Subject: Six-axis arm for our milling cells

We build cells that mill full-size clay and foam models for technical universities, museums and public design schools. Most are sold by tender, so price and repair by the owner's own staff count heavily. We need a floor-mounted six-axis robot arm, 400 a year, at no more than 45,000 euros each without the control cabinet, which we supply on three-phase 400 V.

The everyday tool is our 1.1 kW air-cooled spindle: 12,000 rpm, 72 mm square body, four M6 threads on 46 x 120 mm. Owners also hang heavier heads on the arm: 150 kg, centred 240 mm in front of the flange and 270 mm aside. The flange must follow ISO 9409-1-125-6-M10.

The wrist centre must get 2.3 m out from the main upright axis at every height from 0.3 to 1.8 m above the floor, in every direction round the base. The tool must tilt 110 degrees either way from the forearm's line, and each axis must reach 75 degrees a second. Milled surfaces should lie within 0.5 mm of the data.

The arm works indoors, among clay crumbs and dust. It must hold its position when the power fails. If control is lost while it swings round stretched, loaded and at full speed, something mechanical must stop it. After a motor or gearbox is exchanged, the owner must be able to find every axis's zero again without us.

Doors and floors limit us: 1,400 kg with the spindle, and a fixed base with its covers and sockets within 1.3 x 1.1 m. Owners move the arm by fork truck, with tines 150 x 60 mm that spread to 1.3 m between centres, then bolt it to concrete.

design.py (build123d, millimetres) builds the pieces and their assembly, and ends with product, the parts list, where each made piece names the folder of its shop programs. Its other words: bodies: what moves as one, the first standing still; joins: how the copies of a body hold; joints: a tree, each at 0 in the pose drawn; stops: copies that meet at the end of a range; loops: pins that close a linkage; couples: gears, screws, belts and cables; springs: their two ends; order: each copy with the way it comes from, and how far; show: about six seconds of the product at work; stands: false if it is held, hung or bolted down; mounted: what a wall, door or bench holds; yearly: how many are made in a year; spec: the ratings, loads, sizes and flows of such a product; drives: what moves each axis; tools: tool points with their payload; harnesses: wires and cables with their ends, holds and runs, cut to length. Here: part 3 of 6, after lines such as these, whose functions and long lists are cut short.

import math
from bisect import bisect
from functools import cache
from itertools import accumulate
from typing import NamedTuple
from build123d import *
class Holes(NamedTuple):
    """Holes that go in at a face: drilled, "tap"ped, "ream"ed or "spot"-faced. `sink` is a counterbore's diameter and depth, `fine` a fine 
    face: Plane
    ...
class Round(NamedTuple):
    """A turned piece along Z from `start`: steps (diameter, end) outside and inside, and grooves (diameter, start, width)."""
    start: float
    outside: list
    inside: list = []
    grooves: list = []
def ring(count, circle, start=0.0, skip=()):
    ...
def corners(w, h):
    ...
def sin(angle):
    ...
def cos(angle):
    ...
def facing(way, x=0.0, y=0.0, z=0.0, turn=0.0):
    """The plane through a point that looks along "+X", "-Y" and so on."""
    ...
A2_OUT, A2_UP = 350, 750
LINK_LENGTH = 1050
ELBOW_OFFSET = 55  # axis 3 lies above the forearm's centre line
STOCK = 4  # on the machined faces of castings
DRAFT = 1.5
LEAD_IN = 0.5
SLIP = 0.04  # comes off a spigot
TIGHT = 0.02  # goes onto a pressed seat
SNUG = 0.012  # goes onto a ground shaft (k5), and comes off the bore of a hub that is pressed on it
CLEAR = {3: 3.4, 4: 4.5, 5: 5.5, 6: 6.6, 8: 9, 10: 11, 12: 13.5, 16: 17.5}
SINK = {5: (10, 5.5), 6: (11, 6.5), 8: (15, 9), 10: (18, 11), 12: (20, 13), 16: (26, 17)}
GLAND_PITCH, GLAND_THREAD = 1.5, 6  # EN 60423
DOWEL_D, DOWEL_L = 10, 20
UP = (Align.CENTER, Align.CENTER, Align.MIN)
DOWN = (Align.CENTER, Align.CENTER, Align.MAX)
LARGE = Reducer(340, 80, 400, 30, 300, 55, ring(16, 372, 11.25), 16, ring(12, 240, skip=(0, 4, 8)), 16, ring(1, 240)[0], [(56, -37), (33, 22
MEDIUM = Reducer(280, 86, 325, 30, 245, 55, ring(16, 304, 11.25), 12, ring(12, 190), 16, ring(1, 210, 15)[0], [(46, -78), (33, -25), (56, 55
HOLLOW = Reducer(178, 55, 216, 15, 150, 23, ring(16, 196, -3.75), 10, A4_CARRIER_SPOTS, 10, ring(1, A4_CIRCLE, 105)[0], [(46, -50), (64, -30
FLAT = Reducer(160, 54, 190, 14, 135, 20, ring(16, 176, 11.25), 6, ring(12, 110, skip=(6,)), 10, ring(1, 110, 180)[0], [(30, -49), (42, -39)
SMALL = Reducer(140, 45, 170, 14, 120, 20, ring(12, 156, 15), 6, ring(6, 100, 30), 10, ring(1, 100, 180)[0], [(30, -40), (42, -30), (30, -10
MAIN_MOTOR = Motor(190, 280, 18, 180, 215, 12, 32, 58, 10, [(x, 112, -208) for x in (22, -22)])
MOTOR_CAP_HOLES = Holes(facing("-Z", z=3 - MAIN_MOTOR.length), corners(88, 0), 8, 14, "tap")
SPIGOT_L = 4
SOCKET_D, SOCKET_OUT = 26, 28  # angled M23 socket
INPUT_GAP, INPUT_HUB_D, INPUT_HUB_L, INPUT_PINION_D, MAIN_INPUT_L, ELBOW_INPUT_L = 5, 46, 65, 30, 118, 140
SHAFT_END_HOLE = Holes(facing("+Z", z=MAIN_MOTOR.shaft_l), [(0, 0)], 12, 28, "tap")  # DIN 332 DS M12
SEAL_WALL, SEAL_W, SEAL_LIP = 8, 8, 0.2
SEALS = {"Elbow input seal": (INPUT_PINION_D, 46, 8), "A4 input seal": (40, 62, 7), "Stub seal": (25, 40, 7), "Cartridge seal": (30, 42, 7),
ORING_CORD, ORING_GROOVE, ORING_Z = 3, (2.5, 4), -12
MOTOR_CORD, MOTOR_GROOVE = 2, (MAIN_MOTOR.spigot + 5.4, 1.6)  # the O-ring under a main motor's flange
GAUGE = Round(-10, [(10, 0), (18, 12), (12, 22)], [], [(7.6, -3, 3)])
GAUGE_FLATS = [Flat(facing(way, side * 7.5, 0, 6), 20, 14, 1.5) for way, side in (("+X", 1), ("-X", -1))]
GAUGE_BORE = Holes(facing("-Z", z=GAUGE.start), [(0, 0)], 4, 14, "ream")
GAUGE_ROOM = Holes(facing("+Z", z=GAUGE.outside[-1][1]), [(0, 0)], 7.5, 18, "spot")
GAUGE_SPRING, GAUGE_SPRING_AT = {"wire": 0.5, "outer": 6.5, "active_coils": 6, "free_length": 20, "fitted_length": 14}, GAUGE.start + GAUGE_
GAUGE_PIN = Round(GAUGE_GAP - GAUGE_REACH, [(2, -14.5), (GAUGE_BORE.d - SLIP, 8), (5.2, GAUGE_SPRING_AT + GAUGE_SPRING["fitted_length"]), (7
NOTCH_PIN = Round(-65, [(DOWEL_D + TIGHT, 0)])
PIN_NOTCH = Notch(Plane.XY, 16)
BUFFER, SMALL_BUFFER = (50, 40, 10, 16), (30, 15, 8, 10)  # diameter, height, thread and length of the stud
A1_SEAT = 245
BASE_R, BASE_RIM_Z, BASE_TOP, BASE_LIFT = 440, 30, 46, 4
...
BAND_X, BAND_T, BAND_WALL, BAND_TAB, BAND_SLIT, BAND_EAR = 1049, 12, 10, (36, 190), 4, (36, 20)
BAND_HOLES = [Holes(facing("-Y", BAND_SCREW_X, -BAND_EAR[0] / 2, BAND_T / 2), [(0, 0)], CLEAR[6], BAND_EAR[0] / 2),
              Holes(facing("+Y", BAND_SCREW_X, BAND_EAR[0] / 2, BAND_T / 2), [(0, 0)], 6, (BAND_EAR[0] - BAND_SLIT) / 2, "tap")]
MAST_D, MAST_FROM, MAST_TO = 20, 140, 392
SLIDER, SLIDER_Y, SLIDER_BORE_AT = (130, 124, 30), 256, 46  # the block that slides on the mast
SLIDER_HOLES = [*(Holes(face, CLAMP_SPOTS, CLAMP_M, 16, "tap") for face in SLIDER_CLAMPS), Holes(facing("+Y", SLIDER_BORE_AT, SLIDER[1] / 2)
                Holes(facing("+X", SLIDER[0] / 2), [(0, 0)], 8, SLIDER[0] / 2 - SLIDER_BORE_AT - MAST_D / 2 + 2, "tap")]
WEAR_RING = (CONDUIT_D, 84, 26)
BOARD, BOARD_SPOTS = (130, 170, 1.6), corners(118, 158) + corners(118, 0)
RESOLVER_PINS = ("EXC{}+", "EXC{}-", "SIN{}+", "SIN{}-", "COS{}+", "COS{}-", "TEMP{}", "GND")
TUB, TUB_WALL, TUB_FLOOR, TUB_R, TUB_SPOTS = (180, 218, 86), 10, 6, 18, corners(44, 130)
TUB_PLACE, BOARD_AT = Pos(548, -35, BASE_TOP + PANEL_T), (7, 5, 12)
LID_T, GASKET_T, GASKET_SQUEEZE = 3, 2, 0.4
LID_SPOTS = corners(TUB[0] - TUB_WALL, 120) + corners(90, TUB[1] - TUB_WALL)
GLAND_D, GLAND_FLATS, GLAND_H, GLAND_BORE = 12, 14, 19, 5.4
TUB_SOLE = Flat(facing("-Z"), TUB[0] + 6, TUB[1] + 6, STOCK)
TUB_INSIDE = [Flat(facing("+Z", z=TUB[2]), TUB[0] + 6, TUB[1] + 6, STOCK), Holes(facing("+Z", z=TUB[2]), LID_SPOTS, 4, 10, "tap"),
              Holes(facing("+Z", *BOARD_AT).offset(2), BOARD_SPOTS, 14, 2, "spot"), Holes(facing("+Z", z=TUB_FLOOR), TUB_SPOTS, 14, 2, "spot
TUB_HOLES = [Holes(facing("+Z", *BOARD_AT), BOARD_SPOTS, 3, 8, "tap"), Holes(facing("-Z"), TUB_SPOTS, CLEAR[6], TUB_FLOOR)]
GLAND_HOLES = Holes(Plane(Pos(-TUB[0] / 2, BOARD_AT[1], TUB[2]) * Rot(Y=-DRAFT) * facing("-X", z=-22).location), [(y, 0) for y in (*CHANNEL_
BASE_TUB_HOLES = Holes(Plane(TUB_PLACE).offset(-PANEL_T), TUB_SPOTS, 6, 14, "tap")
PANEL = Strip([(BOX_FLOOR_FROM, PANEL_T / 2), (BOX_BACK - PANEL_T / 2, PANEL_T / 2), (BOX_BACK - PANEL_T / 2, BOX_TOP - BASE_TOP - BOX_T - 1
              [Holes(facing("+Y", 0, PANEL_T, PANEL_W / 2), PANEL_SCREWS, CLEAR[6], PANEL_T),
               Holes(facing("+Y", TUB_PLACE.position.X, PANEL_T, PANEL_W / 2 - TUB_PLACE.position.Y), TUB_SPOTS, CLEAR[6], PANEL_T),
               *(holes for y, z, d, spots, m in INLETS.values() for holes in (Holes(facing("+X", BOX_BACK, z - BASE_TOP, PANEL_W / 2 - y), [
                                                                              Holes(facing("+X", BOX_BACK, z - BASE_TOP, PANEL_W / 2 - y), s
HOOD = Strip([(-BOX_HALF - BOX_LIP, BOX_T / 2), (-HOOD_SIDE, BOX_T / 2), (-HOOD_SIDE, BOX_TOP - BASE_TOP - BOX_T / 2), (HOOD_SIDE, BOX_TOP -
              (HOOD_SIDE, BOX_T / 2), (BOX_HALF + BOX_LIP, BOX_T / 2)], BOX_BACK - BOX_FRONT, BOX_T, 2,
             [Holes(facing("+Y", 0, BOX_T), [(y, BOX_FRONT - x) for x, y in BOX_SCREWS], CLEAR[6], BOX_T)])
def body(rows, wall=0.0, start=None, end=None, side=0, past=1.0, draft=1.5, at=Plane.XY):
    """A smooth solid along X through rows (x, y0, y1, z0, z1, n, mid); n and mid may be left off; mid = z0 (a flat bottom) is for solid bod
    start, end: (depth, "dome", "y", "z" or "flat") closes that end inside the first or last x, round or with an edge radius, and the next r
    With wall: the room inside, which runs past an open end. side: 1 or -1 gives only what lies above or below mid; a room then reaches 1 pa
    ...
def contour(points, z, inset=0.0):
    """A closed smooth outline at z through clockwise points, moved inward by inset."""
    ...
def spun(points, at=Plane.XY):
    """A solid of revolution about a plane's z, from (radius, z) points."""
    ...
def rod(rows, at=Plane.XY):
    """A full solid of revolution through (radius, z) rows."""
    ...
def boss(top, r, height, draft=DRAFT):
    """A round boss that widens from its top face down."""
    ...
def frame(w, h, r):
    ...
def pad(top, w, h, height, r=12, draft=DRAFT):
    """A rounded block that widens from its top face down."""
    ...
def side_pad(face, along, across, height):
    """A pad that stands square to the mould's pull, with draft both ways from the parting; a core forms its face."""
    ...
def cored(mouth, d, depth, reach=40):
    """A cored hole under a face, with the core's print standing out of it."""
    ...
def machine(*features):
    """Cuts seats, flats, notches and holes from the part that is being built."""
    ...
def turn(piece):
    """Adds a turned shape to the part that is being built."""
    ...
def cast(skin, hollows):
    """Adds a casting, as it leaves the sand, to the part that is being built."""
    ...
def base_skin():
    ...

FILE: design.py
def base_hollows():
    """The hollow under the pedestal and the pot above it, with their prints."""
    bore = LARGE.body_d / 2
    roof = TRAILER_DEPTH + POT_WALL
    under_lobe = pad(LOBE_TOP.offset(-roof), LOBE_SIZE[0] - 40, LOBE_SIZE[1] - 40, A1_SEAT - roof - BASE_LIFT, LOBE_R - 20) - rod([(bore + 30, POT_FLOOR - POT_WALL - 12), (bore + 32, A1_SEAT)])
    return [rod([(0, -50), (bore + 16, -30), (bore + 20, BASE_LIFT), (bore + 16, POT_FLOOR - POT_WALL - 10), (bore + 6, POT_FLOOR - POT_WALL)]) + under_lobe,
            rod([(bore + 14, POT_FLOOR), (bore + 14, A1_SEAT - 64), (bore - STOCK, A1_SEAT - 34), (bore - STOCK, A1_SEAT + STOCK), (bore - 8, A1_SEAT + 40)])]


def make_base():
    with BuildPart() as base:
        cast(base_skin(), base_hollows())
        machine(BASE_TOOLING, *BASE_FEET, *BASE_ANCHORS, *BASE_PEDESTAL, *BASE_PAD, *BASE_DRUM_HOLES, BASE_OIL, EARTH_INSIDE, EARTH_SPOT, EARTH_OUTSIDE)
        machine(*BASE_STOP, *BASE_ROD_HOLES, ROD_KEEPERS, BASE_TUB_HOLES, LINER_HOLES)
    return base.part


def column_shell(wall):
    """The column's flowing body, or the room inside it: side outlines from the near face, over the parting, to the far face."""
    mid, face = ([(A2_OUT + r * cos(a), A2_UP + r * sin(a)) for a in RING_ANGLES] + rest for r, rest in ((RING_R, COLUMN_MID), (RING_LIP_R, COLUMN_FACE)))

    def outline(z, inset):
        t = max(z / COLUMN_NEAR, 0)
        blend = 0.35 * t + 0.65 * t * t
        return contour([(x + (u - x) * blend, y + (v - y) * blend) for (x, y), (u, v) in zip(mid, face)], z, inset + wall + abs(z) * math.tan(math.radians(1)))

    faces, r = [], max(COLUMN_EDGE - wall, 6)
    for end, way in ((COLUMN_NEAR + wall, -1), (COLUMN_FAR - wall, 1)):
        faces += Shell.make_loft([outline((end - way * r) * k / 2, 0) for k in range(3)]).faces()
        faces += Shell.make_loft([outline(end - way * r * (1 - sin(a)), r * (1 - cos(a))) for a in (0, 45, 90)]).faces()
        faces.append(Face(outline(end, r)))
    return Solid(Shell(faces))


def stop_pin_boss(r, height):
    return rod([(r, 0), (r, height - 10), (r - 10, height)], facing("+Y", A1_STOP_R, DISC_TOP))


def gauge_ear():
    """Flush with the sole, and drafted along the mould's pull."""
    (x, _, z), (w, h) = A1_GAUGE.origin, A1_GAUGE_EAR
    return Solid.make_loft([Pos(x, DISC_TOP + (h + more) / 2, z + out) * frame(w + 2 * more, h + more, 3) for out, more in ((-50, 2), (w / 2, 0))], True)


@cache
def column_skin():
    upright = facing("+Y")
    with BuildPart() as skin:
        add(column_shell(0))
        add(rod([(LUG_ROOM, A2_SEAT - 2), (LUG_ROOM + 6, COLUMN_FAR + 5)], facing("+Z", A2_OUT, A2_UP)), mode=Mode.SUBTRACT)  # room for the stop lug
        add(boss(facing("+Z", A2_OUT, A2_UP, A2_SEAT + STOCK), RING_R - 14, 10, 10))
        add(pad(A2_BLOCK.offset(STOCK), BLOCK[0] + 8, BLOCK[1] + 8, 10, 8, 10))
        add(rod([(SKIRT_R, DISC_TOP), (SKIRT_R, DISC_TOP + 30), (SKIRT_R - 12, SKIRT_TOP - 50), (SKIRT_R - 40, SKIRT_TOP - 15), (150, SKIRT_TOP + 10)], upright))
        add(stop_pin_boss(STOP_BOSS_R, 110))
        add(gauge_ear())
        for cuts in COLUMN_PADS:
            add(pad(cuts[0].floor.offset(STOCK), *POCKET_FOOT[:2], POCKET_PAD_Z + STOCK, 14, 1))
        add(boss(facing("+Z", *BALANCER_PIVOT, BALANCER_SEAT + STOCK), 42, 85, 5))
        add(pad(TAIL_PAD.offset(STOCK), 80, 34, 16, 12, 5))
        add([boss(facing("-Z", x, y, COLUMN_NEAR - 5), 16, 12, 20) for x, y in COLUMN_BOSSES])
        x, y, w, h, floor = COLUMN_SCOOP
        add(pad(facing("+Z", x, y, floor), w, h, 80, 70, 8), mode=Mode.SUBTRACT)
    return skin.part


def column_web(t):
    """The web between the two motors."""
    with BuildPart() as web:
        with BuildSketch(facing("+Y", y=600)):
            Polygon(*COLUMN_WEB, *((x + t, y) for x, y in COLUMN_WEB[::-1]), align=None)
        extrude(amount=400, dir=(0, 1, 0))
    return web.part


@cache
def column_hollows():
    """The room inside, then the openings that lead into it."""
    upright, shoulder = facing("+Y"), facing("+Z", A2_OUT, A2_UP)
    bore, inner = LARGE.body_d / 2, SKIRT_R - COLUMN_WALL - 8
    stop_boss = boss(A2_BLOCK.offset(STOCK - 1), 34, 42)
    pot = rod([(bore + 10, A2_MOTOR_SEAT + 2), (bore + 22, A2_MOTOR_SEAT + 14), (bore + 22, A2_SEAT - 56), (bore + 36, A2_SEAT - 40), (bore + 40, A2_SEAT - 16),
               (LUG_ROOM + 10, A2_SEAT - 16), (LUG_ROOM + 18, COLUMN_FAR)], shoulder)  # it holds the reducer, and its rim joins the far wall up to the ridge
    with BuildPart() as room:
        add(column_shell(COLUMN_WALL))
        add(rod([(inner, A1_MOTOR_SEAT - 8), (inner - 6, SKIRT_TOP - 56), (inner - 28, SKIRT_TOP - 30), (140, SKIRT_TOP - 6)], upright))
        add(pad(facing("+Z", *POCKET_PAD, POCKET_PAD_Z - 38), POCKET_FOOT[0] - 24, POCKET_FOOT[1] - 24, 2 * POCKET_PAD_Z - 80, 10, 0))
        add(rod([(152, DISC_TOP), (152, A1_MOTOR_SEAT - 2)], upright), mode=Mode.SUBTRACT)
        add(pad(upright.offset(A1_MOTOR_SEAT + STOCK), 192, 192, 8), mode=Mode.SUBTRACT)
        add(pot, mode=Mode.SUBTRACT)
        add(pad(facing("-Z", A2_OUT, A2_UP, A2_MOTOR_SEAT - STOCK), 196, 196, 8), mode=Mode.SUBTRACT)
        add(pad(facing("+Z", *POCKET_PAD, 38 - POCKET_PAD_Z), POCKET_FOOT[0] + 6, POCKET_FOOT[1] + 6, 40), mode=Mode.SUBTRACT)
        add(stop_boss, mode=Mode.SUBTRACT)
        add(stop_pin_boss(STOP_BOSS_R - 4, STOP_PIN_DEPTH + 12), mode=Mode.SUBTRACT)
        x, y, w, h, floor = COLUMN_SCOOP
        add(pad(facing("+Z", x, y, floor + COLUMN_WALL), w + 2 * COLUMN_WALL, h + 2 * COLUMN_WALL, 90, 84, 8), mode=Mode.SUBTRACT)
        add(column_web(12), mode=Mode.SUBTRACT)
        add(rod([(MAIN_MOTOR.spigot / 2 - STOCK, 0), (MAIN_MOTOR.spigot / 2 - STOCK, A2_BULKHEAD), (bore + 4, A2_BULKHEAD), (bore + 4, A2_SEAT - 44), (bore - 10, A2_SEAT - 36)], shoulder))
    lip = [(COLUMN_NEAR + 30, 0), (COLUMN_NEAR + 8, 0), (COLUMN_NEAR + 2, -2), (COLUMN_NEAR, -6), (COLUMN_NEAR - 40, 0)]
    tail = [(x, TAIL_WINDOW_Y - 48, TAIL_WINDOW_Y + 48, -30, 156, 4, 0) for x in (-700, -660, -560)]
    return [room.part,
            Solid.make_loft([contour(COLUMN_MOUTH[::-1], z, inset) for z, inset in lip], True),
            body([(y, -front, -back, *rest) for y, back, front, *rest in COLUMN_DECK], end=(60, "dome"), at=Plane((0, 0, 0), (0, 1, 0), (0, 0, 1))) - column_web(80) - stop_boss - pot,
            body(tail, start=(30, "dome")),
            cored(shoulder.offset(A2_SEAT + STOCK), 2 * (bore - STOCK), 50),
            cored(facing("-Y", y=DISC_TOP - 10), MAIN_MOTOR.spigot - 2 * STOCK, 80),
            cored(facing("-Y", RISER_X, 330), 110, 70),
            cored(facing("+Z", *BALANCER_PIVOT, BALANCER_SEAT + STOCK), PIN_D - 2 * STOCK, 95, 24)]


def make_column():
    with BuildPart() as column:
        cast(column_skin(), column_hollows())
        machine(*COLUMN_UNDER, *COLUMN_WELL, *COLUMN_RING, *COLUMN_TAIL, *COLUMN_MOTOR, COLUMN_DRAINS, COLUMN_OIL, COLUMN_BOSS_HOLES)
        machine(*(cut for cuts in COLUMN_PADS for cut in cuts), *COLUMN_STOP, *COLUMN_PLUG, COLUMN_PIN_SEAT, A1_CHANNEL, A1_FILLER, COLUMN_KEEPER, STOP_KEEPER, A1_GAUGE_FACE, A1_GAUGE_HOLE)
    return column.part


@cache
def link_skin():
    with BuildPart() as skin:
        add(body(LINK_ROWS, **LINK_ENDS))
        for x, z, reducer in LINK_HUBS:
            top = z - PILOT - STOCK
            add(boss(facing("-Z", x, 0, top), reducer.out_d / 2 + 14, LINK_PARTING - top - 4, 8))
            add(boss(facing("+Z", x, 0, z + 6), 56, 20, 15), mode=Mode.SUBTRACT)  # oil room
        for tip, r in ((Vector(EAR), EAR_BOSS), (A2_LUGS[1], LUG_R + 3)):
            ear = Plane(tip - tip.normalized() * 55, tip, (0, 0, -1))
            add(pad(ear.offset(-EAR_UNDER), 106 + 2 * r, 2 * r - 4, LINK_PARTING + 1 - EAR_UNDER, r - 3, 2))
        for seat in LINK_GAUGES:
            under = Plane(seat.location * Pos(-30, 0, -GAUGE_WALL) * Rot(X=180))
            add(pad(under, 60 + 2 * GAUGE_EAR_R, 2 * GAUGE_EAR_R, LINK_PARTING + 1 - under.origin.Z, GAUGE_EAR_R - 1, 2))
        add([boss(tip, LUG_R - 2, 74, 1.5) for tip in A2_LUG_TIPS])
        add(boss(A3_LUG_TIP, LUG_R - 2, 85, 1.5))
        add(boss(facing("+Z", *EAR, BALANCER_SEAT + STOCK), 35, 10, 10))
        add([pad(face, 44, 130, 56, 12, 4) for face in LINK_PADS])
    return skin.part


@cache
def link_hollows():
    with BuildPart() as room:
        add(body([row for row in LINK_ROWS if 0 < row[0] < LINK_LENGTH], LINK_WALL))
        for x, z, reducer in LINK_HUBS:
            add(boss(facing("+Z", x, 0, z + HUB_FLOOR + 1), reducer.out_d / 2 + 10, 50, 30), mode=Mode.SUBTRACT)
    wells = [rod([(math.hypot(*r.out_spots[0]) + 31, z + HUB_FLOOR), (math.hypot(*r.out_spots[0]) + 27, 420)], facing("+Z", x)) for x, z, r in LINK_HUBS]
    return [room.part, *wells]


def make_link_arm():
    with BuildPart() as link:
        cast(link_skin(), link_hollows())
        machine(*LINK_INNER[0], *LINK_INNER[1], *LINK_OUTER, *LINK_EAR, *LINK_CLAMPS, *LINK_OIL, LINK_VENT, LINK_KEEPER, *LINK_GAUGE_SEATS[0], *LINK_GAUGE_SEATS[1])
    return link.part

@cache
def arm_skin():
    elbow = facing("+Z", 0, ELBOW_OFFSET)
    with BuildPart() as skin:
        add(body(ARM_ROWS))
        add(rod([(ARM_HUB_R - 50, -50), (ARM_HUB_R + 3, 0), (ARM_HUB_R, A3_SEAT + STOCK)], elbow))
        add([rod([(10, -A3_SEAT - 40), (45, -A3_SEAT), (42, STOCK)], block) for block in A3_BLOCKS])
        add(boss(A3_NOTCH.face.offset(STOCK), 16, 12, 5))
        add([side_pad(*sizes) for sizes in ARM_TOP_PADS])
        add(Solid.make_loft([Pos(SHELF_PAD.origin.X, SHELF_PAD.origin.Y + 15, z) * frame(126 + more, 30 + more, 4) for z, more in ((0, 2.2), (-84, -2.2))], True))
        add(pad(elbow.offset(A3_MOTOR_SEAT + 2), ARM_POCKET, ARM_POCKET, 90, 30, 5), mode=Mode.SUBTRACT)
        add(pad(facing("-Z", 0, ELBOW_OFFSET, A3_MOTOR_SEAT - STOCK), 192, 192, 8, 20, 8))
    return skin.part


@cache
def arm_hollows():
    elbow, bore = facing("+Z", 0, ELBOW_OFFSET), MEDIUM.body_d / 2
    with BuildPart() as room:
        add(body([(ARM_BACK + 30, -172, *ARM_ROWS[0][2:]), *ARM_ROWS[1:-1], (ARM_FRONT - 32, *ARM_ROWS[-1][1:])], ARM_WALL))
        add(pad(elbow.offset(A3_BULKHEAD), ARM_POCKET + 2 * ARM_WALL, ARM_POCKET + 2 * ARM_WALL, 110, 40, 5), mode=Mode.SUBTRACT)
        add(rod([(bore + 26, A3_SEAT - 40), (bore + 40, A3_SEAT)], elbow), mode=Mode.SUBTRACT)
        add([*(boss(block, 38, 42) for block in A3_BLOCKS), boss(A3_NOTCH.face, 14, 22)], mode=Mode.SUBTRACT)
        add(pad(POST_PAD, 30, 80, 28), mode=Mode.SUBTRACT)
    return [room.part,
            rod([(bore + 3, A3_SEAT - MEDIUM.body_l - 4), (bore + 3, A3_SEAT - 41), (bore - STOCK, A3_SEAT - 38), (bore - STOCK, A3_SEAT + STOCK), (bore - 8, A3_SEAT + 44)], elbow),
            rod([(MAIN_MOTOR.spigot / 2 - STOCK - 4, A3_MOTOR_SEAT - 44), (MAIN_MOTOR.spigot / 2 - STOCK, A3_MOTOR_SEAT - STOCK), (MAIN_MOTOR.spigot / 2 - STOCK, -10)], elbow),
            cored(facing("+X", ARM_FRONT + 10), TUBE_SPIGOT - 12, 60, 60),
            cored(facing("-X", ARM_BACK - 10), 66, 60),
            boss(facing("-Z", ARM_WINDOW_X, 0, -150), ARM_WINDOW_D / 2 - 1, 80)]


def make_arm():
    with BuildPart() as arm:
        cast(arm_skin(), arm_hollows())
        machine(*ARM_HUB, *ARM_MOTOR, *ARM_NOSE, *ARM_TAIL, *ARM_PAD_HOLES, ARM_TOOLING)
    return arm.part


@cache
def belt_housing_skin():
    with BuildPart() as skin:
        add(pad(facing("+Z", TRAY_Y, 0, TRAY_FLANGE + 1), *TRAY_SIZE, TRAY_FLANGE + 1 + STOCK, 44, 2))
        add(pad(facing("+Z", TRAY_Y - 2, 0, TRAY_DEPTH + STOCK), TRAY_SIZE[0] - 12, 140, TRAY_DEPTH - 8, 22, 2))
    return skin.part


def belt_housing_hollows():
    return [pad(facing("+Z", TRAY_Y - 2, 0, TRAY_DEPTH - TRAY_WALL), TRAY_SIZE[0] - 26, 116, TRAY_DEPTH - 10, 18)]


def make_belt_housing():
    with BuildPart() as housing:
        cast(belt_housing_skin(), belt_housing_hollows())
        machine(*TRAY_FRONT, *TRAY_BACK, TRAY_TOOLING, *TRAY_WINDOWS, *TRAY_WINDOW_HOLES)
    return housing.part


def extension_ribs():
    with BuildPart() as ribs:
        with BuildSketch(Plane.XZ):
            Polygon((NECK_R - 4, TUBE_FLANGE - 2), (TUBE_R[0] - 1, TUBE_FLANGE - 2), (TUBE_R[0] - 1, NECK_RAMP), (TUBE_R[0] - 6, NECK_RAMP), (NECK_R - 4, NECK_TO), align=None)
        extrude(amount=RIB_T / 2, both=True)
    return [ribs.part.rotate(Axis.Z, a) for a in (0, 90, 180, 270)]


def make_extension():
    with BuildPart() as extension:
        add(spun([*TUBE_REAR, *TUBE_OUTSIDE, *TUBE_RECESS, *TUBE_INSIDE[:0:-1], (TUBE_INSIDE[0][0], TUBE_BEARING[-1][1]), *TUBE_BEARING[::-1]]))
        add(extension_ribs())
        with BuildSketch(Plane.XY.offset(TUBE_FLANGE)):
            with PolarLocations(0, 4):
                SlotArc(Edge.make_circle(SEAT_PATH_R, start_angle=SEAT_ARC[0], end_angle=sum(SEAT_ARC)), SEAT_CUTTER_D)
        extrude(amount=SEAT_STOCK + 1, dir=(0, 0, 1), mode=Mode.SUBTRACT)
        machine(*TUBE_HOLES, *TUBE_PINS)
    return extension.part


def belt_case(z, inset):
    """The outline of the wrist's belt case at z."""
    corner, nose = 34, CASE_NOSE - inset
    x, y, r = CASE_BACK + corner, CASE_HALF - corner, corner - inset
    a = math.degrees(math.atan2(y, x) - math.acos((CASE_NOSE - corner) / math.hypot(x, y)))
    with BuildLine(Plane.XY.offset(z)) as line:
        ThreePointArc((nose * cos(a), -nose * sin(a)), (nose, 0), (nose * cos(a), nose * sin(a)))
        for s in (1, -1):
            Line((nose * cos(a), s * nose * sin(a)), (x + r * cos(a), s * (y + r * sin(a))))
            ThreePointArc((x + r * cos(a), s * (y + r * sin(a))), (x + r * cos(135), s * (y + r * sin(135))), (x - r, s * y))
        Line((x - r, y), (x - r, -y))
    return line.wire()


@cache
def fork_skin():
    with BuildPart() as skin:
        add(body(FORK_ROWS, end=(FORK_ROWS[-1][0], "z")))
        add(Solid.make_loft([belt_case(-2, 0), belt_case(CASE_RIM - STOCK, 2.1)], True))
        add(boss(facing("+Z", z=CHEEK_PAD + STOCK), CHEEK_PAD_R, 24, 15))
        add(side_pad(facing("-Y", A4_GAUGE.origin.X + (2 - GAUGE_WALL) / 2, A4_GAUGE.origin.Y - 13), GAUGE_WALL + 2, 20, 34))
    return skin.part


def scoops(r):
    return [rod([(r, 0), (r, 200)], Plane((0, 0, SCOOP_Z), z_dir=(cos(a), sin(a), 0))) for a in (-SCOOP_ANGLE, SCOOP_ANGLE)]


def fork_gap():
    """The room between the cheeks, with the two scoops that the swing housing dips into. It leaves stock on the carrier's seat."""
    with BuildPart() as gap:
        with BuildSketch(Plane.XZ):
            with Locations((THROAT, CHEEK_LOW)):
                RectangleRounded(260, CHEEK_TOP + 1 - CHEEK_LOW, 20, align=Align.MIN)
        extrude(amount=110, both=True)
        add(scoops(SCOOP_R))
        add([rod([(SMALL_BUFFER[0] / 2 + 3, 0), (SMALL_BUFFER[0] / 2 + 5, 12)], holes.face) for holes in FORK_BUFFER_HOLES])
        add(sleeve(CHEEK_SEAT.clear, CHEEK_SEAT.d - 4, CHEEK_TOP - STOCK, CHEEK_TOP + 2), mode=Mode.SUBTRACT)
    return gap.part


@cache
def fork_hollows():
    with BuildPart() as room:
        add(body(FORK_ROOM, end=(30, "dome")))
        with Locations((-230, 0, -34)):
            Box(200, 200, 40, align=DOWN, mode=Mode.SUBTRACT)
        add(scoops(SCOOP_R + 10), mode=Mode.SUBTRACT)
        add([rod([(11, -24), (27, -9), (27, 0)], holes.face) for holes in FORK_BUFFER_HOLES], mode=Mode.SUBTRACT)
        add(boss(NOSE_FACE, 20, 26, 5), mode=Mode.SUBTRACT)
        for x in CROSS_X.values():
            add(rod([(CARTRIDGE_D / 2 - STOCK, 20), (CARTRIDGE_D / 2 - STOCK, CARTRIDGE_SEAT + STOCK)], facing("-Z", x)))
        with BuildSketch(facing("-Z", sum(CROSS_X.values()) / 2, 0, -CARTRIDGE_SEAT - STOCK)):
            SlotCenterToCenter(CROSS_GAP, CARTRIDGE_FLANGE_D + 3)
        extrude(amount=90)
        with BuildSketch(facing("-Z", z=CASE_FLOOR)):
            Circle(CASE_NOSE - 22)
            Polygon((0, -55), (0, 55), (CROSS_X["A6"], 40), (CROSS_X["A6"], -40), align=None)
        extrude(amount=47)
        add(rod([(43, -CHEEK_LOW - 2), (43, -CASE_FLOOR + 2)], facing("-Z")))
    return [room.part, cored(facing("-X", FORK_ROOT - 12), CARTRIDGE_D - 2 * STOCK, 40)]


def make_fork():
    with BuildPart() as fork:
        cast(fork_skin(), [fork_gap(), *fork_hollows()])
        machine(*FORK_BACK, *FORK_UNDER, *FORK_OVER, *IDLER_HOLES.values())
        machine(CHEEK_SEAT, *FORK_NOSE, *FORK_BUFFER_HOLES, *FORK_GAUGE_SEATS, A4_GAUGE_HOLE, *FORK_OIL)
    return fork.part


@cache
def swing_skin():
    with BuildPart() as skin:
        add(rod([(SWING_R - 22, SWING_LOW - STOCK), (SWING_R - 10, SWING_LOW + 8), (SWING_R + 2, 0), (SWING_R, A5_SEAT + STOCK)]))
        add(rod([(NOSE_R - 12, 0), (NOSE_R - 4, 90), (NOSE_R, 125), (NOSE_R, A6_SEAT + 6)], facing("+X")))
        add([side_pad(facing(way, 92, side * RIB_OUT), 140, 36, 24) for way, side in (("+Y", 1), ("-Y", -1))])
        add(pad(GAUGE_BAR_SEAT.offset(STOCK), 40, 40, 14, 6, 3))
    return skin.part


@cache
def swing_hollows():
    """An oil room each for axes 5 and 6, then the openings that lead into them."""
    bore, nose_bore = (r.body_d / 2 - STOCK for r in (FLAT, SMALL))
    with BuildPart() as room:
        add(rod([(56, SWING_LOW + 19), (72, SWING_LOW + 32), (80, -10), (80, 20), (bore - 2, A5_SEAT - FLAT.body_l)]))
        with Locations((38, 0, -100)):
            Box(60, 200, 200, align=(Align.MIN, Align.CENTER, Align.MIN), mode=Mode.SUBTRACT)
    nose = rod([(nose_bore - 10, CARTRIDGE_SEAT + STOCK), (nose_bore - 5, CARTRIDGE_SEAT + 9), (nose_bore, 120), (nose_bore, A6_SEAT + 8), (nose_bore - 4, A6_SEAT + 40), (0, A6_SEAT + 48)], facing("+X"))
    return [room.part, nose, rod([(CARTRIDGE_D / 2 - STOCK, 30), (CARTRIDGE_D / 2 - STOCK, 70)], facing("+X")),
            cored(facing("+Z", z=A5_SEAT + STOCK), 2 * bore, FLAT.body_l + STOCK + 2), cored(facing("-Z", z=SWING_LOW - STOCK), CARTRIDGE_D - 2 * STOCK, 30)]


def make_swing_housing():
    with BuildPart() as housing:
        cast(swing_skin(), swing_hollows())
        machine(*SWING_OVER, *SWING_UNDER, *SWING_NOSE, *SWING_GAUGE_SEAT, *SWING_OIL)
    return housing.part


@cache
def belt_cover_skin():
    with BuildPart() as skin:
        add(Solid.make_loft([belt_case(-COVER_STOCK, 1.7), belt_case(COVER_DEPTH, 5)], True))
        fillet(skin.faces().sort_by(Axis.Z)[-1].edges(), 7)
    return skin.part


def belt_cover_hollows():
    with BuildPart() as room:
        add(Solid.make_loft([belt_case(-COVER_STOCK - 1, COVER_WALL + 3), belt_case(COVER_DEPTH - COVER_WALL, COVER_WALL + 5)], True))
        add([boss(facing("-Z", *spot, -COVER_STOCK - 2), 12, COVER_DEPTH + COVER_STOCK, 1) for spot in COVER_SPOTS], mode=Mode.SUBTRACT)
    return [room.part]


def make_belt_cover():
    with BuildPart() as cover:
        cast(belt_cover_skin(), belt_cover_hollows())
        machine(*COVER_FACE, COVER_HOLES)
    return cover.part


def tub_shell(inset, floor, top):
    """The resolver box's outside, or with an inset its inside, from a floor upward."""
    less = inset + (TUB[2] - floor) * math.tan(math.radians(DRAFT))
    return pad(facing("-Z", z=floor), TUB[0] - 2 * less, TUB[1] - 2 * less, top - floor, TUB_R - less)


def resolver_box_skin():
    return tub_shell(0, -STOCK, TUB[2] + STOCK)


def resolver_box_hollows():
    with BuildPart() as room:
        add(tub_shell(TUB_WALL, TUB_FLOOR, TUB[2] + STOCK + 1))
        add([boss(Plane(TUB_INSIDE[2].face.location * Pos(*spot)), 5, BOARD_AT[2], 5) for spot in BOARD_SPOTS], mode=Mode.SUBTRACT)
    return [room.part]


def make_resolver_box():
    with BuildPart() as box:
        cast(resolver_box_skin(), resolver_box_hollows())
        machine(TUB_SOLE, *TUB_INSIDE, *TUB_HOLES, GLAND_HOLES)
    return box.part


# ---------------------------------------------------------------- turned and milled pieces
def make_turned(piece, *features):
    with BuildPart() as part:
        turn(piece)
        if features:
            machine(*features)
    return part.part


def make_wrist_housing():
    return make_turned(WRIST_HOUSING, *WRIST_HOUSING_HOLES, A4_NOTCH, HOUSING_PIN, *HOUSING_OIL)


def make_trunnion():
    return make_turned(TRUNNION, TRUNNION_HOLES)


def make_cheek_cap():
    return make_turned(CAP, CAP_HOLES)


def make_tool_flange():
    return make_turned(TOOL_FLANGE, *TOOL_FLANGE_FRONT, TOOL_FLANGE_SLOT, FLANGE_NOTCH)


def make_adapter_disc():
    return make_turned(ADAPTER, *ADAPTER_HOLES)


def make_balancer_pin():
    return make_turned(BALANCER_PIN)


def make_pulley_spacer():
    return make_turned(SPACER)


def make_idler_eccentric():
    return make_turned(ECCENTRIC, *ECCENTRIC_HOLES)


def make_a5_idler_foot():
    with BuildPart() as foot:
        Cylinder(IDLER_FOOT_D / 2, IDLER_LIFT["A5"], align=UP)
        machine(IDLER_FOOT_HOLE)
    return foot.part


def make_a4_steady():
    return make_turned(A4_STEADY)


def make_seal_plate():
    return make_turned(SEAL_PLATE, SEAL_PLATE_HOLES)


def make_stop_pin():
    return make_turned(STOP_PIN)


def make_trailing_stop():
    with BuildPart() as block:
        Box(*TRAILER, align=UP)
        machine(TRAILER_HOLE)
    return block.part


def make_stop_rod():
    with BuildPart() as bar:
        Cylinder(STOP_ROD_D / 2, STOP_ROD_L)
    return bar.part


def make_notch_pin():
    return make_turned(NOTCH_PIN, PIN_NOTCH)


def make_gauge_pin():
    return make_turned(GAUGE_PIN)


def make_gauge_spring():
    return make_ring(GAUGE_SPRING["outer"] - 2 * GAUGE_SPRING["wire"], GAUGE_SPRING["outer"], GAUGE_SPRING["fitted_length"])


def make_gauge_bar():
    with BuildPart() as bar:
        with Locations((GAUGE_BAR_END - GAUGE_BAR[0] / 2, 0)):
            Box(*GAUGE_BAR, align=DOWN)
        machine(*GAUGE_BAR_HOLES)
    return bar.part


def make_gauge_cartridge():
    with BuildPart() as gauge:
        turn(GAUGE)
        machine(*GAUGE_FLATS, GAUGE_ROOM, GAUGE_BORE)
    return gauge.part


def make_cartridge():
    with BuildPart() as cartridge:
        turn(CARTRIDGE)
        machine(CARTRIDGE_HOLES, *CARTRIDGE_SIDES)
    return cartridge.part


def tooth(module, teeth, thinner=0.0):
    """One flank of an involute tooth, as (radius, degrees from the tooth's middle), root to tip."""
    pitch, base = module * teeth / 2, module * teeth / 2 * cos(20)
    involute = lambda r: math.tan(a := math.acos(min(base / r, 1))) - a
    return [(r, math.degrees((math.pi * module / 2 - thinner) / (2 * pitch) + involute(pitch) - involute(r))) for r in (pitch + module * k for k in (-1.25, -0.5, 0.25, 1))]


def spline(axis, play=0.0):
    """The outline of a splined end; with play, that of its sleeve."""
    count, flank = SPLINE[axis], tooth(SPLINE_MODULE, SPLINE[axis], -2 * play)
    return [((r + 2 * play) * cos(360 * k / count + a), (r + 2 * play) * sin(360 * k / count + a)) for k in range(count) for r, a in [(r, -a) for r, a in flank] + flank[::-1]]


def cut_spline(axis, start, sleeve=False, length=SPLINE_L):
    """Cuts the teeth of a splined end, or of its sleeve, into the part that is being built."""
    with BuildSketch(Plane.XY.offset(start)) as gaps:
        if sleeve:
            Polygon(*spline(axis, SLIP), align=None)
        else:
            Circle(SPLINE_D[axis] / 2 + 1)
            Polygon(*spline(axis), align=None, mode=Mode.SUBTRACT)
    extrude(gaps.sketch, amount=length, dir=(0, 0, 1), mode=Mode.SUBTRACT)


def cut_keyways(d, *middles):
    """Cuts DIN 6885 keyways on the +x side of the part that is being built."""
    with BuildSketch(facing("+X", d / 2 - KEY_DEPTH)) as slots:
        with Locations([(0, z) for z in middles]):
            SlotOverall(KEY_L, KEY_W, rotation=90)
    extrude(slots.sketch, amount=KEY_W, mode=Mode.SUBTRACT)

def make_shaft(name):
    piece, keys, splined = WRIST_SHAFTS[name]
    with BuildPart() as shaft:
        turn(piece)
        cut_keyways(JOURNAL, *keys)
        if splined:
            cut_spline(*splined)
        if piece is THROUGH_SHAFT:
            machine(THROUGH_HOLE)
    return shaft.part


def make_a5_stub():
    return make_shaft("A5 stub")


def make_a6_stub():
    return make_shaft("A6 stub")


def make_a5_cross_shaft():
    return make_shaft("A5 cross shaft")


def make_a6_cross_shaft():
    return make_shaft("A6 cross shaft")


def make_through_shaft():
    return make_shaft("Through shaft")


def make_hollow_shaft():
    return make_shaft("Hollow shaft")


def make_pinion_shaft():
    return make_shaft("Pinion shaft")


def make_drive_tube(axis):
    d, wall, rear, front, seat = DRIVE_TUBE[axis]
    with BuildPart() as tube:
        with BuildSketch(Plane.XY.offset(rear)):
            Circle(d / 2)
            Circle(d / 2 - wall, mode=Mode.SUBTRACT)
        extrude(amount=front - rear)
        if seat:
            add(sleeve(TUBE_SEAT[axis] + SNUG, d + 1, rear, rear + seat), mode=Mode.SUBTRACT)
            cut_keyways(TUBE_SEAT[axis], ARM_BELT_X[axis])
        if axis in STEADY_X:
            add(sleeve(STEADY_SEAT[axis], d + 1, STEADY_X[axis][0], front), mode=Mode.SUBTRACT)
    return tube.part


def make_hub(axis):
    with BuildPart() as hub:
        turn(HUB[axis])
        cut_spline(axis, 0, sleeve=True)
    return hub.part


def make_a4_hub():
    return make_hub("A4")


def make_a5_hub():
    return make_hub("A5")


def make_a6_hub():
    return make_hub("A6")


def make_a4_tube():
    return make_drive_tube("A4")


def make_a5_tube():
    return make_drive_tube("A5")


def make_a6_tube():
    return make_drive_tube("A6")


def make_buffer_block():
    with BuildPart() as block:
        Box(*BLOCK, align=UP)
        machine(*BLOCK_HOLES)
    return block.part


def make_mast():
    with BuildPart() as mast:
        Cylinder(MAST_D / 2, MAST_TO - MAST_FROM, align=UP)
    return mast.part


def make_mast_slider():
    with BuildPart() as slider:
        Box(*SLIDER)
        machine(*SLIDER_HOLES)
    return slider.part


def make_pocket_tube():
    with BuildPart() as tube:
        with BuildSketch(Plane.YZ):
            RectangleRounded(POCKET_H, POCKET_W, POCKET_R)
            RectangleRounded(POCKET_H - 2 * POCKET_WALL, POCKET_W - 2 * POCKET_WALL, POCKET_R - POCKET_WALL, mode=Mode.SUBTRACT)
        extrude(amount=POCKET_L / 2, both=True)
    return tube.part


def make_spindle_stand():
    with BuildPart() as stand:
        with BuildSketch():
            RectangleRounded(STAND_W, STAND_W, STAND_R)
            RectangleRounded(STAND_W - 2 * STAND_WALL, STAND_W - 2 * STAND_WALL, STAND_R - STAND_WALL, mode=Mode.SUBTRACT)
        extrude(amount=STAND_L + STAND_W)
        split(bisect_by=Plane(Pos(0, 0, STAND_L) * Rot(X=-STAND_MITRE)), keep=Keep.BOTTOM)
    return stand.part


# ---------------------------------------------------------------- sheet and plate
def folds(strip):
    """Each fold of a strip's middle line: where it starts and ends, its centre, the way into it, and its angle to the left."""
    found, r = [], strip.radius + strip.t / 2
    for a, b, c in zip(*([Vector(p) for p in strip.path[k:]] for k in range(3))):
        into, out = (b - a).normalized(), (c - b).normalized()
        angle = math.degrees(math.atan2(into.cross(out).Z, into.dot(out)))
        back = r * math.tan(math.radians(abs(angle)) / 2)
        found.append((b - into * back, b + out * back, b - into * back + Vector(-into.Y, into.X) * math.copysign(r, angle), into, angle))
    return found


def make_folded(strip):
    with BuildPart() as part:
        with BuildSketch():
            with BuildLine():
                FilletPolyline(*strip.path, radius=strip.radius + strip.t / 2)
            trace(line_width=strip.t)
        extrude(amount=strip.width, dir=(0, 0, 1))
        machine(*strip.holes)
    return part.part


def make_balancer_cover():
    return make_folded(SHROUD)


def make_guide_bridge():
    return make_folded(BRIDGE)


def make_guide_post():
    return make_folded(POST)


def make_loop_hanger():
    return make_folded(HANGER)


def make_connector_panel():
    return make_folded(PANEL)


def make_connector_hood():
    return make_folded(HOOD)


def make_drum_half():
    with BuildPart() as half:
        with BuildSketch(Plane.XZ.rotated((0, 0, DRUM_FROM))):
            with Locations((DRUM_R + DRUM_T / 2, 0)):
                Rectangle(DRUM_T, DRUM_H)
        revolve(revolution_arc=DRUM_TO - DRUM_FROM)
        machine(*DRUM_HOLES)
    return half.part


def make_plate(outline, t, holes=(), corner=0):
    with BuildPart() as plate:
        with BuildSketch() as flat:
            Polygon(*outline, align=None)
            if corner:
                fillet(flat.vertices(), corner)
        extrude(amount=t, dir=(0, 0, 1))
        if holes:
            machine(*holes)
    return plate.part


def make_pocket_arm():
    return make_plate(POCKET_ARM, POCKET_ARM_T)


def make_conduit_shelf():
    return make_plate(SHELF, SHELF_T, SHELF_HOLES, 12)


def make_tail_plate():
    return make_plate(TAIL_PLATE, TAIL_T, TAIL_HOLES, 8)


def make_tie_plate():
    return make_plate([(x, -y) for x, y in TIE_HALF] + TIE_HALF[::-1], TIE_T, TIE_HOLES, 3)


def make_cover(size, r, spots, m, rim=0):
    """A plate with round corners and screw holes; with a rim, only that is left."""
    w, h, t = size
    with BuildPart() as cover:
        with BuildSketch():
            RectangleRounded(w, h, r)
            if rim:
                RectangleRounded(w - 2 * rim, h - 2 * rim, r - rim, mode=Mode.SUBTRACT)
            with Locations(spots):
                Circle(CLEAR[m] / 2, mode=Mode.SUBTRACT)
        extrude(amount=t)
    return cover.part


def make_window_cover():
    return make_cover(WINDOW_COVER, 8, WINDOW_SPOTS, 5)


def make_box_lid():
    return make_cover((*TUB[:2], LID_T), TUB_R, LID_SPOTS, 4)


def make_box_gasket():
    return make_cover((*TUB[:2], GASKET_T), TUB_R, LID_SPOTS, 4, TUB_WALL)


def motor_plate_blank():
    with BuildSketch() as blank:
        RectangleRounded(*MOTOR_PLATE[:2], 12)
        Circle(MOTOR_PLATE_BORE / 2, mode=Mode.SUBTRACT)
    return blank.face()


def make_motor_plate():
    with BuildPart() as plate:
        extrude(motor_plate_blank(), amount=MOTOR_PLATE[2])
        with BuildSketch():
            with Locations(MOTOR_PLATE_SPOTS):
                SlotCenterToCenter(2 * MOTOR_SHIFT, CLEAR[6])
        extrude(amount=MOTOR_PLATE[2], mode=Mode.SUBTRACT)
        machine(MOTOR_PLATE_HOLES)
    return plate.part


def make_pocket_foot():
    with BuildPart() as foot:
        with BuildSketch():
            RectangleRounded(*POCKET_FOOT[:2], 12)
        extrude(amount=POCKET_FOOT[2])
        machine(Holes(facing("+Z", z=POCKET_FOOT[2]), POCKET_SPOTS, CLEAR[16], POCKET_FOOT[2]))
    return foot.part


def make_spindle_saddle():
    with BuildPart() as saddle:
        with BuildSketch():
            RectangleRounded(*SADDLE[:2], 6)
        extrude(amount=SADDLE[2])
        machine(SADDLE_HOLES)
    return saddle.part


def make_bearing_retainer():
    with BuildPart() as retainer:
        with BuildSketch():
            Circle(RETAINER_D / 2)
            Circle(RETAINER_BORE / 2, mode=Mode.SUBTRACT)
            with Locations(RETAINER_SPOTS):
                Circle(CLEAR[5] / 2, mode=Mode.SUBTRACT)
        extrude(amount=RETAINER_T)
    return retainer.part


def make_loop_liner():
    with BuildPart() as liner:
        with BuildSketch():
            Circle(LINER_R[1])
            Circle(LINER_R[0], mode=Mode.SUBTRACT)
            with Locations(LINER_ENDS):
                Rectangle(2 * DRUM_R, 2 * DRUM_R, align=Align.MIN, mode=Mode.SUBTRACT)
        extrude(amount=LINER_T)
        machine(Holes(facing("+Z", z=LINER_T), LINER_HOLES.spots, CLEAR[LINER_HOLES.d], LINER_T))
    return liner.part


def make_cover_disc():
    with BuildPart() as disc:
        with BuildSketch():
            Circle(DISC_R)
            Circle(DISC_BORE / 2, mode=Mode.SUBTRACT)
        extrude(amount=DISC_T)
        chamfer(disc.edges().filter_by(GeomType.CIRCLE).group_by(SortBy.RADIUS)[-1], DISC_EDGE)
        machine(*DISC_HOLES)
    return disc.part


def make_mast_band():
    """A slit collar round the wrist housing; its tab, along +x, carries the mast."""
    outside = TUBE_R[1] + BAND_WALL
    with BuildPart() as band:
        with BuildSketch():
            Circle(outside)
            RectangleRounded(BAND_TAB[1], BAND_TAB[0], 6, align=(Align.MIN, Align.CENTER))
            RectangleRounded(outside + BAND_EAR[1], BAND_EAR[0], 2, align=(Align.MAX, Align.CENTER))
            Circle(TUBE_R[1] + 0.05, mode=Mode.SUBTRACT)
            Rectangle(2 * outside, BAND_SLIT, align=(Align.MAX, Align.CENTER), mode=Mode.SUBTRACT)
        extrude(amount=BAND_T)
        machine(*BAND_HOLES)
    return band.part


def resolver_nets(axis):
    return [pin.format(axis) for pin in RESOLVER_PINS]


def make_resolver_board():
    with BuildPart() as board:
        Box(*BOARD, align=UP)
        with Locations(BOARD_SPOTS):
            Hole(3.2 / 2)
    return board.part


# ---------------------------------------------------------------- bought parts
def sleeve(bore, outside, start, end):
    return spun([(bore / 2, start), (outside / 2, start), (outside / 2, end), (bore / 2, end)])


def make_ring(bore, outside, width):
    with BuildPart() as part:
        add(sleeve(bore, outside, 0, width))
    return part.part


def make_bearing(name, inner):
    bore, outside, width = BEARINGS[name]
    race = bore + 0.32 * (outside - bore)
    return make_ring(bore, race, width) if inner else make_ring(race + 0.4, outside, width)


def make_floating_bearing(name, inner):
    """One ring of this bearing slides in its seat, and only the ring of balls holds it."""
    bore, outside, width = BEARINGS[name]
    ball = 0.15 * (outside - bore)
    with BuildPart() as race:
        add(make_bearing(name, inner))
        if not inner:
            chamfer(race.edges().filter_by(GeomType.CIRCLE).sort_by(SortBy.RADIUS)[-2:], 0.4)
        with Locations((0, 0, width / 2)):
            Torus((bore + outside) / 4, ball if inner else ball + 0.03, mode=Mode.ADD if inner else Mode.SUBTRACT)
    return race.part


def make_thrust_bearing(inner):
    """The housing washer, whose back is z = 0, or the shaft washer with the ring of balls."""
    bore, outside, height = THRUST
    with BuildPart() as race:
        add(sleeve(bore, outside - 0.2, height - 3, height) if inner else sleeve(bore + 1, outside, 0, 3))
        with Locations((0, 0, height / 2)):
            Torus((bore + outside) / 4, THRUST_BALL / 2, mode=Mode.ADD if inner else Mode.SUBTRACT)
    return race.part


def make_cup(d, height, wall):
    """A sealing cap; its closed face is z = 0."""
    with BuildPart() as cup:
        Cylinder(d / 2, height, align=DOWN)
        fillet(cup.edges().sort_by(Axis.Z)[-1], wall)
        with Locations((0, 0, -wall)):
            Cylinder(d / 2 - wall, height, align=DOWN, mode=Mode.SUBTRACT)
    return cup.part


def make_gland():
    with BuildPart() as gland:
        turn(Round(-GLAND_THREAD, [(GLAND_D, 0), (GLAND_FLATS - 1, GLAND_H)]))
        with BuildSketch(Plane.XY, Plane.XY.offset(7)):
            RegularPolygon(GLAND_FLATS / 2, 6, major_radius=False)
        extrude(amount=5)
        Hole(GLAND_BORE / 2)
    return gland.part


def make_wear_ring():
    bore, outside, width = WEAR_RING
    with BuildPart() as collar:
        Cylinder(outside / 2, width)
        fillet(collar.edges().filter_by(GeomType.CIRCLE), 5)
        Hole(bore / 2)  # without the rib that sits in a groove of the conduit
    return collar.part


def make_o_ring(r):
    with BuildPart() as part:
        with Locations((0, 0, ORING_Z)):
            Torus((r.body_d + ORING_CORD) / 2 - ORING_GROOVE[0], ORING_CORD / 2)
    return part.part


def make_motor_o_ring():
    with BuildPart() as part:
        Torus((MAIN_MOTOR.spigot + MOTOR_CORD) / 2, MOTOR_CORD / 2)
    return part.part


def make_lip_seal(d, outside=0, w=SEAL_W):
    """Its back is z = 0, and its open side faces the oil below."""
    shaft, seat, t = d / 2, outside / 2 or d / 2 + SEAL_WALL, w / 8
    u = (seat - shaft) / 8
    with BuildPart() as seal:
        add(spun([(shaft - SEAL_LIP, -5 * t), (shaft + 2 * u, -6 * t), (shaft + 3 * u, -2 * t), (seat - 2 * u, -2 * t), (seat - 2 * u, -w), (seat, -w), (seat, 0), (shaft + u, 0), (shaft - SEAL_LIP, -4 * t)]))
    return seal.part


def make_reducer_case(r):
    """The pin ring, with the outer races of the two main bearings."""
    inner, race, body_r = r.out_d / 2 + 0.1, (r.out_d + r.body_d) / 4 + 0.1, (r.body_d - SLIP) / 2
    with BuildPart() as case:
        add(spun([(inner, -r.body_l), (body_r - 1, -r.body_l), (body_r, 1 - r.body_l), (body_r, 0), (r.flange_d / 2, 0), (r.flange_d / 2, r.flange_t), (r.out_d / 2 + SEAL_WALL, r.flange_t),
                  (r.out_d / 2 + SEAL_WALL, r.flange_t - SEAL_W), (inner, r.flange_t - SEAL_W), (inner, 0.05), (race, 0.05), (race, 7.95 - r.body_l), (inner, 7.95 - r.body_l)]))
        add(sleeve(r.body_d - 2 * ORING_GROOVE[0], r.body_d, ORING_Z - ORING_GROOVE[1] / 2, ORING_Z + ORING_GROOVE[1] / 2), mode=Mode.SUBTRACT)
        machine(Holes(facing("+Z", z=r.flange_t), r.case_spots, CLEAR[r.case_m], r.flange_t, sink=SINK[r.case_m] if r in (FLAT, SMALL) else ()),
                Holes(facing("+Z", z=r.flange_t), r.pin_spots, DOWEL_D + 0.2, r.flange_t))
    return case.part


def carrier_holes(r):
    face = facing("+Z", z=r.out_z)
    return Holes(face, r.out_spots, CLEAR[r.out_m], r.out_z + r.body_l) if r is HOLLOW else Holes(face, r.out_spots, r.out_m, 2 * r.out_m, "tap")


def make_reducer_carrier(r):
    """The carrier with its cranks and cycloidal discs."""
    out, race = (r.out_d - SLIP) / 2, (r.out_d + r.body_d) / 4
    with BuildPart() as carrier:
        turn(Round(-r.body_l, [(2 * out, 8 - r.body_l), (2 * race, 0), (2 * out, r.out_z)], r.bores))
        machine(carrier_holes(r), Holes(facing("+Z", z=r.out_z), [r.dowel], DOWEL_D, DOWEL_L / 2))
    return carrier.part


def cut_hub_keyway(bore, width, depth):
    """Cuts a keyed bore along z through the part that is being built."""
    Cylinder(bore / 2, 400, mode=Mode.SUBTRACT)
    Box(bore / 2 + depth, width, 400, align=(Align.MIN, Align.CENTER, Align.CENTER), mode=Mode.SUBTRACT)


def make_input_gear(length):
    """A main reducer's input gear, keyed and screwed to the motor's shaft; its teeth are not drawn."""
    m = MAIN_MOTOR
    with BuildPart() as gear:
        turn(Round(INPUT_GAP, [(INPUT_HUB_D, m.shaft_l)]))
        cut_hub_keyway(m.shaft_d + SLIP, m.key, 3.3)
        add(rod([(INPUT_HUB_D / 2 - LEAD_IN, m.shaft_l), (INPUT_HUB_D / 2 - LEAD_IN, INPUT_HUB_L), (INPUT_PINION_D / 2, INPUT_HUB_L + 4), (INPUT_PINION_D / 2, length)]))
        machine(Holes(facing("+Z", z=length), [(0, 0)], CLEAR[SHAFT_END_HOLE.d], length - m.shaft_l))
    return gear.part


def make_hollow_input():
    with BuildPart() as shaft:
        (_, start), (d, end) = HOLLOW.bores[:2]
        _, seat, width = SEALS["Stub seal"]
        turn(Round(A4_INPUT_END, [(SPLINE_D["A4"], A4_INPUT_END + SPLINE_L + 2), (SEALS["A4 input seal"][0], start + 0.05), (d - 0.2, end - 0.05)], [(27, end - width), (seat - TIGHT, end - 0.05)]))
        cut_spline("A4", A4_INPUT_END)
    return shaft.part


def make_input_sleeve(r, length):
    with BuildPart() as shaft:
        (neck, start), (d, end) = r.bores[:2]
        turn(Round(-r.body_l, [(neck - 1, start + 0.05), (d - 0.2, end - 0.05), (neck - 1, length - r.body_l)]))
        cut_spline("A6", -r.body_l, True, length)
    return shaft.part


def make_motor_housing(m):
    """Flange, stator, brake and resolver housing, with the power socket and the resolver socket."""
    half, notch = m.frame / 2 - 4, m.circle / 2 * cos(45) - 1.15 * m.m
    with BuildSketch() as section:
        Rectangle(2 * half, 2 * half)
        with Locations(corners(2 * half, 2 * half)):
            RectangleRounded(2 * (half - notch), 2 * (half - notch), m.m, mode=Mode.SUBTRACT)
    with BuildPart() as housing:
        with BuildSketch():
            RectangleRounded(m.frame, m.frame, m.m)
        extrude(amount=-m.flange_t)
        Cylinder((m.spigot - SLIP) / 2, SPIGOT_L, align=UP)
        extrude(scale(section.sketch, 0.97, mode=Mode.PRIVATE), amount=-0.6 * m.length)
        extrude(section.sketch.moved(Pos(0, 0, -0.6 * m.length)), amount=-0.3 * m.length)
        with BuildSketch(Plane.XY.offset(-0.9 * m.length)):
            RegularPolygon(0.84 * half, 8, major_radius=False, rotation=22.5)
        extrude(amount=3 - 0.1 * m.length, taper=8)
        with Locations((0, 0, -m.length)):
            Cylinder(0.08 * m.frame, 4, align=UP)
        for mouth in m.sockets:
            knee = Vector(mouth) - Vector(0, 0, SOCKET_OUT)
            add(rod([(SOCKET_D / 2, -SOCKET_D / 2), (SOCKET_D / 2, SOCKET_OUT)], Plane(knee)))
            add(pad(Plane(knee, z_dir=(0, 1, 0)), SOCKET_D + 2, SOCKET_D + 2, knee.Y - half + 4, 4, 0))
        add(rod([(m.frame / 4 + 0.5, -0.8 * m.length - 0.05), (m.frame / 4 + 0.5, -19.95), (m.shaft_d / 2 + 0.05, -19.95), (m.shaft_d / 2 + 0.05, 1), (m.shaft_d / 2 + 9, 1), (m.shaft_d / 2 + 9, SPIGOT_L)]), mode=Mode.SUBTRACT)
        machine(Holes(Plane.XY, ring(4, m.circle, 45), CLEAR[m.m], m.flange_t), *[MOTOR_CAP_HOLES] * (m is MAIN_MOTOR))
    return housing.part


def make_motor_rotor(m, splined=False):
    end = A6_SPLINE_AT
    tip = [(m.shaft_d / 2, end), (SPLINE_D["A6"] / 2, end), (SPLINE_D["A6"] / 2, end + SPLINE_L)] if splined else [((m.shaft_d + SNUG) / 2, m.shaft_l)]
    with BuildPart() as rotor:
        add(rod([(m.frame / 4, -0.8 * m.length), (m.frame / 4, -20), (tip[0][0], -20), *tip]))
        if splined:
            cut_spline("A6", end)
        else:
            with BuildSketch(facing("+X", z=m.shaft_l / 2 + 3)):
                SlotOverall(m.shaft_l - 8, m.key, rotation=90)
            extrude(amount=m.shaft_d / 2 + 2.5)
        if m is MAIN_MOTOR:
            machine(SHAFT_END_HOLE)
    return rotor.part


def make_mitre_gear(hand):
    """A spiral mitre gear, right-handed (1) or left-handed (-1); its apex is the origin. 4.5 mm of rim lie over the keyway at the toe."""
    pitch = MITRE_MODULE * MITRE_TEETH / 2
    cone = pitch / sin(45)
    toe = 1 - MITRE_FACE / cone
    on_cone = lambda h, f=1.0: (f * (pitch + h * cos(45)), f * (pitch - h * sin(45)))
    twist = lambda f: hand * math.degrees(sin(MITRE_SPIRAL) / cos(MITRE_SPIRAL) * math.log(f / toe) / sin(45))
    flank = tooth(MITRE_MODULE, MITRE_TEETH / cos(45), 0.12)
    flank = [(flank[0][0] - 0.6, flank[0][1]), *flank]
    outline = [Vector(on_cone(r * cos(a) - cone)[0], r * sin(a), on_cone(r * cos(a) - cone)[1]) for r, a in [(r, -a) for r, a in flank] + flank[::-1]]
    one = Solid.make_loft([Wire.make_polygon([(p * f).rotate(Axis.Z, twist(f)) for p in outline]) for f in (toe + 0.005, (toe + 1) / 2, 0.995)])
    root, hub = -1.25 * MITRE_MODULE, MITRE_HUB_D / 2
    with BuildPart() as gear:
        add(rod([(on_cone(root, toe)[0] - 2.7, MITRE_TOE), on_cone(root, toe), on_cone(root), (hub, on_cone(root)[1] + 3), (hub, MITRE_BACK - MITRE_SHIM[2])]))
        with PolarLocations(0, MITRE_TEETH):
            add(one)
        cut_hub_keyway(BEARINGS["6005"][0], KEY_W, 1.8)
    return gear.part


def make_pulley(teeth, bore, key=KEY_W, flanged=True, set_hole=None):
    top = teeth * BELT_PITCH / (2 * math.pi) - BELT_LAND
    with BuildPart() as pulley:
        with BuildSketch(Plane.XY.offset(PULLEY_HUB)):
            Circle(top)
            with PolarLocations(top - 0.55, teeth):
                Circle(1.65, mode=Mode.SUBTRACT)
        extrude(amount=PULLEY_W)
        Cylinder(bore / 2 + 3.4, PULLEY_HUB, align=UP)
        if flanged:
            with Locations((0, 0, PULLEY_HUB), (0, 0, PULLEY_HUB + PULLEY_W - 1.5)):
                Cylinder(top + 3.7, 1.5, align=UP)
        cut_hub_keyway(bore, key, 0.45 * key)
        if set_hole:
            machine(set_hole)
    return pulley.part


def belt_line(wheels):
    """A belt's pitch line, clockwise from the top of the first wheel. Wheels are (middle, radius); one on the belt's back has a negative radius."""
    strands = []
    for (a, r), (b, s) in zip(wheels, wheels[1:] + wheels[:1]):
        out = (b - a).normalized().rotate(Axis.Z, math.degrees(math.acos((r - s) / (b - a).length)))
        strands.append(Edge.make_line(a + out * r, b + out * s))
    return [edge for this, then in zip(strands, strands[1:] + strands[:1]) for edge in (this, Edge.make_tangent_arc(this @ 1, this % 1, then @ 0))]
